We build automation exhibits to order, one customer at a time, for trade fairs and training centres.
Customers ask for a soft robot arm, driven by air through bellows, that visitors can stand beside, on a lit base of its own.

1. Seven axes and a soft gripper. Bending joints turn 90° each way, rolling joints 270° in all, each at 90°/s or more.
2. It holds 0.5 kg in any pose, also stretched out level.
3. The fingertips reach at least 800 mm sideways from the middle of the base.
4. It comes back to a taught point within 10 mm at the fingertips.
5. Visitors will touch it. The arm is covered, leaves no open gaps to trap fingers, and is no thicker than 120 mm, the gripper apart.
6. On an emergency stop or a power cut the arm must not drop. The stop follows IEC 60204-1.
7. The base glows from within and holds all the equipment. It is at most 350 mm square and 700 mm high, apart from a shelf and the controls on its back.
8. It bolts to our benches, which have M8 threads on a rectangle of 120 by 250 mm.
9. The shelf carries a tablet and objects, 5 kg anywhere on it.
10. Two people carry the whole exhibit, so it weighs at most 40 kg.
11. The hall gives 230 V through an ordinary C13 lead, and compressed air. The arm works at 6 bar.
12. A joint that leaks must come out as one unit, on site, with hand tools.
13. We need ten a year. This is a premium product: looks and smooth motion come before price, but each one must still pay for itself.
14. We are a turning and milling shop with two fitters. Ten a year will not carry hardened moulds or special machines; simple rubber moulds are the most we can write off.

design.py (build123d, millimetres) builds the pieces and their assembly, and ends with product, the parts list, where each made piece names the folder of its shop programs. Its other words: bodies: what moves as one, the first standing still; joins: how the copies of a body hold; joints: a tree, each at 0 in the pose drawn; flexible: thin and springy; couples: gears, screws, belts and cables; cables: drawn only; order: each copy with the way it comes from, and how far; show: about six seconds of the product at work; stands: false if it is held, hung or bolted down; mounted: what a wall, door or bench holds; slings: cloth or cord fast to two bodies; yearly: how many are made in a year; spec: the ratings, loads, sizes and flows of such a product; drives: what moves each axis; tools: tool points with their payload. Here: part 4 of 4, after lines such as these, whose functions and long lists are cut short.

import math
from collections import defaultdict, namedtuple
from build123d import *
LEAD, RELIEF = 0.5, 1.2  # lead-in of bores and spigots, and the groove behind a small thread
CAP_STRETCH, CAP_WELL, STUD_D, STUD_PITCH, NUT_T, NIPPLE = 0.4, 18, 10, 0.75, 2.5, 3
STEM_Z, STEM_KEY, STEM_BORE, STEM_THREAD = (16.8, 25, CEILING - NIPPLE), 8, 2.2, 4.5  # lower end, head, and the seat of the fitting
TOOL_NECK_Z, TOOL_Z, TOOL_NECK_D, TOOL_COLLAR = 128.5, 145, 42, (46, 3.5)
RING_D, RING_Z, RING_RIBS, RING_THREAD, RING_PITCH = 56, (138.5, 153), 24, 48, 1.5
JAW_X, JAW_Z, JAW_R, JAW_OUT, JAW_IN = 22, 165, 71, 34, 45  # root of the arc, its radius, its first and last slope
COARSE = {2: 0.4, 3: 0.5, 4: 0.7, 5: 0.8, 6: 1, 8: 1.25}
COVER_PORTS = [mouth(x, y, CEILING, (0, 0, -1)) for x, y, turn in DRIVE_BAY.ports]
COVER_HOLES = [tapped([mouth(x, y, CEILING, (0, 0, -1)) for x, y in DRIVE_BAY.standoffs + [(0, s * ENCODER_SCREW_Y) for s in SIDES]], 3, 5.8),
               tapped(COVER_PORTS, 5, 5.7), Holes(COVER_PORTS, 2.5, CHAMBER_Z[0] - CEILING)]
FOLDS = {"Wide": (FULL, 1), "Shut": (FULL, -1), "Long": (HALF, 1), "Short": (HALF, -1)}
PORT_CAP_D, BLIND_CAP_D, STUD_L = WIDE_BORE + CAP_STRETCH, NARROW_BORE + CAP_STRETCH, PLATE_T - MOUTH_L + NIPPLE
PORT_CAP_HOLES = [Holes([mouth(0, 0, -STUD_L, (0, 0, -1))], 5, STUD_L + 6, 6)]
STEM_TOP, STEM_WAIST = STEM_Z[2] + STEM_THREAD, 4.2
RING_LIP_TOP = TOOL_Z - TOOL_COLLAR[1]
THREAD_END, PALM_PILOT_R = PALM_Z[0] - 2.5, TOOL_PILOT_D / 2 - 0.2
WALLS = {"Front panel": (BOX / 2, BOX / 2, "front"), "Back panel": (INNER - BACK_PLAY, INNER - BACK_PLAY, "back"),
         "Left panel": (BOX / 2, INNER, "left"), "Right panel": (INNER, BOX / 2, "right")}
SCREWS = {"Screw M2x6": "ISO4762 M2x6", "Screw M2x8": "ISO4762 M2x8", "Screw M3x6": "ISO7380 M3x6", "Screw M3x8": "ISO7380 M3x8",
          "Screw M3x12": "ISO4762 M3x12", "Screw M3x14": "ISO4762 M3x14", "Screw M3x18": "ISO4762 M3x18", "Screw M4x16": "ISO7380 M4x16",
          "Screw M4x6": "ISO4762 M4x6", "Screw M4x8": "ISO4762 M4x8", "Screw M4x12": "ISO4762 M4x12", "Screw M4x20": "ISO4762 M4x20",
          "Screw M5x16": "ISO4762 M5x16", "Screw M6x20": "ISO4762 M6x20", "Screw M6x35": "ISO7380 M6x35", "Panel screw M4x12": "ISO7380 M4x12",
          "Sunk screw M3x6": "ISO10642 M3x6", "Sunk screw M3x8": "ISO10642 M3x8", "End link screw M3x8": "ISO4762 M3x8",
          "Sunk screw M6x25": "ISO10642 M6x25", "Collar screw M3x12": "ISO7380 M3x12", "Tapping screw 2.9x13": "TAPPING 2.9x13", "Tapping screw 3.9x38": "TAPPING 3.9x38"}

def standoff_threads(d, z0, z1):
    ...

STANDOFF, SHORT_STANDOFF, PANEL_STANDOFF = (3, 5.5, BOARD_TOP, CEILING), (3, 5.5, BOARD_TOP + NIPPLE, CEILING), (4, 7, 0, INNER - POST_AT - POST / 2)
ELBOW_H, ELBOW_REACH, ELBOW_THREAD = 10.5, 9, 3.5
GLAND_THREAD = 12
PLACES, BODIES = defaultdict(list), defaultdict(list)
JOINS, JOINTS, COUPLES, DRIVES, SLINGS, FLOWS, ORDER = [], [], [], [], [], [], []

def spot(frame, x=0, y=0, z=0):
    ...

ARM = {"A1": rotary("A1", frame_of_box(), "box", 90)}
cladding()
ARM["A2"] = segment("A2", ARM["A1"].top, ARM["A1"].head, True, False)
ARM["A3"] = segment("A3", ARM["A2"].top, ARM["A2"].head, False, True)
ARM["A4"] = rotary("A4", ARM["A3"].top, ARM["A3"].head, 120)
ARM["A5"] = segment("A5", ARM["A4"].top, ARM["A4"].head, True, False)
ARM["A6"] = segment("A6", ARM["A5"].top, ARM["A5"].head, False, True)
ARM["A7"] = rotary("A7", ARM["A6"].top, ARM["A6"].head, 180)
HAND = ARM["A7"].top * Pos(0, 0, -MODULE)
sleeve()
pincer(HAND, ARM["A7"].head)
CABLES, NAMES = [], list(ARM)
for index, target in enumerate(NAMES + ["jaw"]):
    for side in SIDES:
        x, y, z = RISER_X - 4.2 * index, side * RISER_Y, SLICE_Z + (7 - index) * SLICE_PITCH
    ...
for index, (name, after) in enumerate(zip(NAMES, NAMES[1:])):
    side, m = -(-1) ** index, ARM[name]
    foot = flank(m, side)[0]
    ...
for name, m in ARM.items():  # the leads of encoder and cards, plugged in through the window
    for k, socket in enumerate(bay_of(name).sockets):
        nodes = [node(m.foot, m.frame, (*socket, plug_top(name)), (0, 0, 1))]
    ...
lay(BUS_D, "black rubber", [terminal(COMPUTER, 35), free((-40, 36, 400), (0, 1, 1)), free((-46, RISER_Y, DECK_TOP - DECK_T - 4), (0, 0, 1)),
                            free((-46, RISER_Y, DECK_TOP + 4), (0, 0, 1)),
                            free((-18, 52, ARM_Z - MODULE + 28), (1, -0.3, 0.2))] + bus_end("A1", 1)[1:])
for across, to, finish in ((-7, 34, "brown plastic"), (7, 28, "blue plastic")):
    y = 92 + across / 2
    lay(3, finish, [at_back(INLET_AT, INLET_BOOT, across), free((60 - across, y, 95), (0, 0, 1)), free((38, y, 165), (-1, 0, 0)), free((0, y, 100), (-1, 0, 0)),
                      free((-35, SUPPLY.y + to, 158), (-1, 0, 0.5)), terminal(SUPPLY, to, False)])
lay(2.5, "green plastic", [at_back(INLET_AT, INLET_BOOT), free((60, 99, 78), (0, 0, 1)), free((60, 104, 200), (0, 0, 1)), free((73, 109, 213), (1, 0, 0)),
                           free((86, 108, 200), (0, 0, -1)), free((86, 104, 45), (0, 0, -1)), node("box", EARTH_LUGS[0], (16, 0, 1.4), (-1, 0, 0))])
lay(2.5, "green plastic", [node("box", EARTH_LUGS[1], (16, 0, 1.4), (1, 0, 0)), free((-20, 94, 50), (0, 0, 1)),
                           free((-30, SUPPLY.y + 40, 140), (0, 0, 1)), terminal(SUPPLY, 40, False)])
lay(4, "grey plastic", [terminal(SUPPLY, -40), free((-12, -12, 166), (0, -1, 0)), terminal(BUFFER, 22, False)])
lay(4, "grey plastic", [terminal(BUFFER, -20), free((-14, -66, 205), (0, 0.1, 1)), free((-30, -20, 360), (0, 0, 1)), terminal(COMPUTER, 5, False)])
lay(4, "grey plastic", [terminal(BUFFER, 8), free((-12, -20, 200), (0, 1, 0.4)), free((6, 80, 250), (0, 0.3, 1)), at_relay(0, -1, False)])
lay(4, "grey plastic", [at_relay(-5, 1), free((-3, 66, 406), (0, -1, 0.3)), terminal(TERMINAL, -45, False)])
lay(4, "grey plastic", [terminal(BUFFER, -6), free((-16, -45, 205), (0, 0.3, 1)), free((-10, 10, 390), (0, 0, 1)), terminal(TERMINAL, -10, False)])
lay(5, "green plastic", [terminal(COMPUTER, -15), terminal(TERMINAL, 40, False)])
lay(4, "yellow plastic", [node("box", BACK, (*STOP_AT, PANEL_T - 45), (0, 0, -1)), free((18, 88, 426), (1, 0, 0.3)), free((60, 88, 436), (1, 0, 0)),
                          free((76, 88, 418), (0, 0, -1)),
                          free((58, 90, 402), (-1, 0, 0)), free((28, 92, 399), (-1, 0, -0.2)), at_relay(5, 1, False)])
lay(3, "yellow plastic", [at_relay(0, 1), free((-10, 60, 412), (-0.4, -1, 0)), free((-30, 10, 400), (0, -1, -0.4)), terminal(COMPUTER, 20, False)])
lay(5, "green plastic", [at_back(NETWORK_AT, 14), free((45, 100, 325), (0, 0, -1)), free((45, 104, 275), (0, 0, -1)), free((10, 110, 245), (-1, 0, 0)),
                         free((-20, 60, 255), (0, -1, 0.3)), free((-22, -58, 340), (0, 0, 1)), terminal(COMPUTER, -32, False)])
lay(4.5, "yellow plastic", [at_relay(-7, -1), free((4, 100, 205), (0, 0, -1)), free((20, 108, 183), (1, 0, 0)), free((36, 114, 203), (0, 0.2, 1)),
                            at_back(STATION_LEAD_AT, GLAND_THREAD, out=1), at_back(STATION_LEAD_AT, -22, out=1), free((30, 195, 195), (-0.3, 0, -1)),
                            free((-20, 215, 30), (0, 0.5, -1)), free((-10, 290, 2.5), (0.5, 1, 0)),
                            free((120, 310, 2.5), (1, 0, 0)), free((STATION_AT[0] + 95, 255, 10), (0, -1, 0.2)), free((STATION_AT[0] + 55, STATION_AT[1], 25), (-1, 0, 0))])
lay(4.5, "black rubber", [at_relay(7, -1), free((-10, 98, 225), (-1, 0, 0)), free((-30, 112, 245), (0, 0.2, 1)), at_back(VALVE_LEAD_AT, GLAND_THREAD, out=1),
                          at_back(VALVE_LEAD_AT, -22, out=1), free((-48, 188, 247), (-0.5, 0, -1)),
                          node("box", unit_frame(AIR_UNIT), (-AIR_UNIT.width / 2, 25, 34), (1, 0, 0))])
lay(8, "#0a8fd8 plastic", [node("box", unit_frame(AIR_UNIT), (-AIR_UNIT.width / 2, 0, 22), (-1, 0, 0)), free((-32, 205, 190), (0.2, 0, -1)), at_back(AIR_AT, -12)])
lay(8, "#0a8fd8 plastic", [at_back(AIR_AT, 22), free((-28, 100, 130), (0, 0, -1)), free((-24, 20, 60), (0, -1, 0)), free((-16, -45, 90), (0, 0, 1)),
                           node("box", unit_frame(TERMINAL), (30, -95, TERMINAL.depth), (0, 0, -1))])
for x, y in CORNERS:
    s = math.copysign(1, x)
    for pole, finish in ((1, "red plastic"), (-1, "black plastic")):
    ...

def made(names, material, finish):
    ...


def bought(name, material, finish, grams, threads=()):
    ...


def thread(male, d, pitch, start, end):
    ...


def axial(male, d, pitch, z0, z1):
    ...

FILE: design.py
THREADS = {"Tool ring": [axial(False, RING_THREAD, RING_PITCH, RING_Z[1], RING_LIP_TOP + 3)],
           "Pincer body": [axial(True, RING_THREAD, RING_PITCH, TOOL_Z, THREAD_END)],
           "Sensor stem": [axial(True, 5, COARSE[5], STEM_TOP, STEM_Z[2] - 2)],
           "Port cap": [axial(False, 5, COARSE[5], -STUD_L, PORT_CAP_HOLES[0].thread - STUD_L), axial(True, STUD_D, STUD_PITCH, -STUD_L, -RELIEF)],
           "Rear cover": [thread(False, 5, COARSE[5], port.origin, port.origin - port.z_dir * COVER_HOLES[1].thread) for port in COVER_PORTS]}
ALLOY, VANE_DRIVE = "aluminium 6061-T6", "spare vane shaft and divider, with moulded-on seals, of a pneumatic semi-rotary vane motor, 10 N m at 6 bar"
SLEEVE = "seamless tube of polyamide-elastane knit, 80 mm, 100% stretch, 1.05 m with hems"
SHEATH = "two-layer bellows sheath, 3D-knitted to shape in one piece, with aramid hoop yarn for 40 N/mm"
ENCODER = "inductive absolute rotary encoder, bearingless, 37 x 13, 18 bit, 3.3 V"
product = {
    "name": "Pneumatic bellows robot arm, seven axes, with soft pincer",
    "yearly": 10,
    "pieces": {
        **made(["Segment housing", "End plate", "Rib"], ALLOY, "polished aluminium"),
        **made(["Carrier", "Rear cover", "Inner spacer", "Outer spacer", "Retainer", "Output flange", "Tool flange", "Blind cap", "Port cap", "Arm stand", "Post",
                "Foot plate", "Deck", "Bearer"], ALLOY, "aluminium"),
        **made(["Gear link", "Plain link", "Gear end link", "Plain end link", "Hub"], "aluminium 7075-T6", "aluminium"),
        **made(["Valve plate", "Supply plate"], "aluminium 5052-H32", "aluminium"),
        **made(["Hinge pin"], "alloy steel 42CrMo4", "nickel"),
        **made(["Clamp strip"], "stainless steel 304", "stainless steel"),
        **made(["Sensor stem"], "brass C360", "brass"),
        **made([*(kind + " fold" for kind in FOLDS), "Finger"], "rubber NR", "#d8cfb8 rubber"),
        **made(["Rib guide", "Foot guide", "Head guide", "Bridge guide", "Base shell", "Middle shell", "Turning shell", "Wrist shell", "Wrist cone",
                "Jaw tip", "Collar half"], "PA12", "white plastic"),
        **made(["Pincer body"], "PA12", "white paint"),
        **made(["Tool ring"], "acetal (POM)", "#0a8fd8 plastic"),
        **made(["Cuff", "Jaw skin"], "silicone", "#4aa8ee rubber"),
        **made([*WALLS, "Lid"], "acrylic", "#d3e9fb opal plastic"),
        **made(["Shelf"], "MDF", "white paint"),
        **made(["Module board", "Drive board", "Sensor card"], "FR4", "green"),
        **{f"{kind}{end} fold sheath": bought(SHEATH, "fabric", "#dcdcda fabric", 1.2) for kind in FOLDS for end in ("", " end")},
        **{name: bought(SLEEVE, "fabric", "#b4b5b8 fabric", grams) for name, grams in (("Tight sleeve panel", 2), ("Sleeve panel", 2), ("Straight sleeve panel", 4),
                                                                                      ("Middle sleeve", 5), ("Twist band", 5), ("Turning sleeve", 6), ("Wrist sleeve", 6))},
        "Sleeve tape": bought("hook-and-loop tape, the hook side self-adhesive, cut to length", "fabric", "#b4b5b8 fabric", 0.2),
        "Finger jacket": bought("knitted tube, 16 mm, with firm hoop yarn, elastic along one side, cut to length", "fabric", "#dcdcda fabric", 1.2),
        **{name: {"bought": standard} for name, standard in SCREWS.items()},
        "Clocking pin": {"bought": "ISO2338 3x6"},
        "Tool pin": {"bought": "ISO2338 4x16"},
        "Link dowel": {"bought": "ISO2338 2x8"},
        "End link dowel": {"bought": "ISO2338 3x10"},
        "Key": bought("parallel key DIN 6885 A, 3 x 3 x 14", "steel C45", "steel", 0.9),
        "Hub pin": {"bought": "ISO2338 3x8"},
        "E-clip": {"bought": "DIN6799 5", "flexible": True},
        "Lock nut": {"bought": "ISO10511 M3"},
        "Lock nut M4": {"bought": "ISO10511 M4"},
        "O-ring": {"bought": "ORING 3x1.5"},
        "Shaft seal": {"bought": "ORING 10x1.5"},
        "Cover seal": {"bought": "ORING 54x2"},
        "Bearing inner ring": {"bought": "BEARING 6805"},
        "Bearing outer ring": {"bought": "BEARING 6805"},
        "Magnet": bought("disc magnet 6 x 2.5, magnetised across its diameter", "neodymium", "nickel", 0.5),
        "Bush": bought("flanged fibre-filled polymer plain bearing 6 x 8 x 6, 80 MPa", "PA6-GF30", "dark grey plastic", 0.3),
        "Rear bush": bought("polymer plain bearing 10 x 14 x 6", "acetal (POM)", "white plastic", 0.6),
        "Finger ring": bought("crimp ring 17 x 5", "stainless steel 304", "stainless steel", 0.6),
        "Crimp ring": bought("crimp ring 16 x 3.5", "stainless steel 304", "stainless steel", 0.8),
        "Small crimp ring": bought("crimp ring 14 x 3.5", "stainless steel 304", "stainless steel", 0.7),
        "Cap nut": bought("panel nut M10x0.75", "brass C360", "nickel", 1, [axial(False, STUD_D, STUD_PITCH, 0, NUT_T)]),
        "Standoff": bought("hexagon standoff M3 x 25, male and female", ALLOY, "aluminium", 1.7, standoff_threads(3, *STANDOFF[2:])),
        "Short standoff": bought("hexagon standoff M3 x 22, male and female", ALLOY, "aluminium", 1.5, standoff_threads(3, *SHORT_STANDOFF[2:])),
        "Panel standoff": bought("hexagon standoff M4 x 24, male and female", ALLOY, "aluminium", 2.7, standoff_threads(4, *PANEL_STANDOFF[2:])),
        "Banjo fitting": bought("push-in banjo body M5 for 4 mm hose, with its two sealing washers", "PBT-GF30", "black plastic", 2),
        "Elbow fitting": bought("swivel barbed elbow M5 for 4 mm hose", "brass C360", "nickel", 4, [axial(True, 5, 0.8, 0, -ELBOW_THREAD)]),
        "Pressure sensor": bought("board-mount gauge pressure sensor of the ABP kind, 0 to 10 bar, SPI, 3.3 V, plain axial port", "PBT-GF30", "black plastic", 0.4),
        "Bus socket": bought("JST GH socket and plug, 4 ways, 1 A", "PA6", "white plastic", 0.3),
        "Bus end": bought("JST GH socket, 4 ways, and plug with a 120 ohm terminator", "PA6", "white plastic", 0.4),
        "Encoder socket": bought("JST GH socket and plug, 6 ways, 1 A", "PA6", "white plastic", 0.4),
        "Vane divider": bought(VANE_DRIVE, ALLOY, "aluminium", 16),
        "Vane drive shaft": bought(VANE_DRIVE, "steel C45", "steel", 95),
        "Encoder": bought(ENCODER, ALLOY, "dark grey plastic", 25),
        "Encoder rotor": bought(ENCODER, ALLOY, "aluminium", 6),
        "Valve terminal": bought("programmable valve terminal, 8 piezo-piloted slices, 24 V 30 W, with silencers", ALLOY, "grey plastic", 5200),
        "Power supply": bought("potted power supply IP67, 230 V to 24 V 100 W, short-circuit proof, with double-insulated leads", ALLOY, "aluminium", 600),
        "Computer": bought("fanless box computer 24 V 15 W with two Ethernet ports, two inputs, terminated CAN and a 24 V output fused 1 A", ALLOY, "black paint", 600),
        "Buffer": bought("capacitor buffer 24 V, 60 W for 15 s, with power-fail contact", ALLOY, "grey plastic", 600),
        "Air unit": bought("filter regulator, 6 bar, with lockable hand valve, soft-start dump valve 24 V 2 W and automatic drain", ALLOY, "grey plastic", 450),
        "Safety relay": bought("safety relay 24 V with monitored reset, one instant and two off-delayed contacts of 6 A, 22.5 wide, with rail clip", "PA6", "yellow plastic", 150),
        "Rail": bought("top-hat rail TS 35 x 7.5, cut to length", "galvanised steel DX51D", "zinc steel", 17),
        "Grommet": bought("oval grommet 56 x 14 for 8 mm plate", "rubber EPDM", "black rubber", 4),
        "Lamp": bought("LED light bar 24 V 4 W, self-adhesive", ALLOY, "white plastic", 40),
        "Stop button": bought("emergency stop button 22 mm, two break contacts", "PA6", "red plastic", 60, [axial(True, 22, 1.5, 0, -14)]),
        "Stop station": bought("hand-held emergency stop, two break contacts, with reset button and 3 m lead", "PA6", "yellow plastic", 250),
        "Network socket": bought("RJ45 feed-through socket for a 22 mm hole", "PA6", "black plastic", 15, [axial(True, 22, 1.5, 0, -14)]),
        "Cable gland": bought("cable gland M12x1.5 with long thread", "PA6", "grey plastic", 4, [axial(True, 12, 1.5, 0, -GLAND_THREAD)]),
        "Gland nut": bought("lock nut M12x1.5", "PA6", "grey plastic", 1, [axial(False, 12, 1.5, 0, 5)]),
        "Button nut": bought("lock nut M22x1.5", "PA6", "black plastic", 3, [axial(False, 22, 1.5, 0, 5)]),
        "Air inlet": bought("bulkhead push-in union M16, 8 mm", "brass C360", "nickel", 30, [axial(True, 16, 1, 0, -22)]),
        "Inlet nut": bought("lock nut M16x1", "brass C360", "nickel", 5, [axial(False, 16, 1, 0, 5)]),
        "Mains inlet": bought("IEC C14 mains inlet with two-pole switch, fuse 2 A and insulating boot, 250 V", "PA6", "black plastic", 35),
        "Toothed washer": bought("toothed lock washer DIN 6798 A, M4", "spring steel", "zinc steel", 0.1),
        "Earth lug": bought("ring terminal M4", "copper", "tin", 0.6),
    },
    "bodies": dict(BODIES),
    # Every screw that goes into metal in the arm is set with medium-strength threadlocker
    "joins": JOINS,
    "joints": JOINTS,
    "couples": COUPLES,
    "drives": DRIVES,
    "slings": SLINGS,
    "tools": [{"on": "Pincer body-1", "at": spot(HAND, z=JAW_Z + 60), "payload_kg": 0.5}],

    # Air: 6 bar -> air unit -> bulkhead -> valve terminal -> two 4 mm hoses to each of A1 to A7, one to each jaw.
    # Mains: 230 V, switched and fused 2 A in the inlet -> power supply; protective earth from the inlet to its own screw in the foot plate, and on to the supply.
    # 24 V 4.2 A from the supply: four lamps 0.7 A; through the buffer the computer 0.6 A and the terminal's logic 0.3 A, and from there through the
    # safety relay's delayed contacts the terminal's valves, 1 A, and the air unit's dump valve, 0.1 A.
    # Stop: the arm has no brakes, and trapped air alone doesn't hold it upright, so the stop is of category 1 (IEC 60204-1). Either mushroom, or the buffer's
    # power-fail contact, opens the relay. Its instant contact tells the computer, which brakes the arm by air, lets it down slowly onto its stops, and vents it.
    # After 10 s the delayed contacts cut the valves and dump the supply. Only the station's reset button closes the relay, and the air then rises softly.
    # Bus: 24 V 0.25 A, fused 1 A, and CAN from the computer, board to board, ended at A7. Each board makes 3.3 V for its two pressure sensors, and for its
    # encoder or its two cards, which read all four pivots, so that the play of the gear sectors lies inside the control loop.
    # The computer commands the terminal over Ethernet, and is taught through the network socket.
    "cables": CABLES,
    "order": ORDER,
    "show": [{"light": True, "seconds": 0.3},
             {"move": {"upper jaw": -28, "lower jaw": -28, "A7": 40}, "seconds": 0.8},
             {"move": {"A1": -17, "A2": -5, "A3": -3, "A4": 30, "A5": 14, "A6": 20}, "seconds": 1.5},
             {"move": {"upper jaw": -10, "lower jaw": -10}, "seconds": 0.5},
             {"move": {"A1": 118, "A2": -12, "A3": -4, "A4": -10, "A5": 6, "A6": 18, "A7": -45}, "seconds": 2},
             {"move": dict.fromkeys([*ARM, "upper jaw", "lower jaw"], 0), "seconds": 1.6}],
    "stands": False,
    "mounted": ["Foot plate-1"],
    "spec": {"grams": 32250, "volts": 230, "watts": 80, "flows": FLOWS},
}
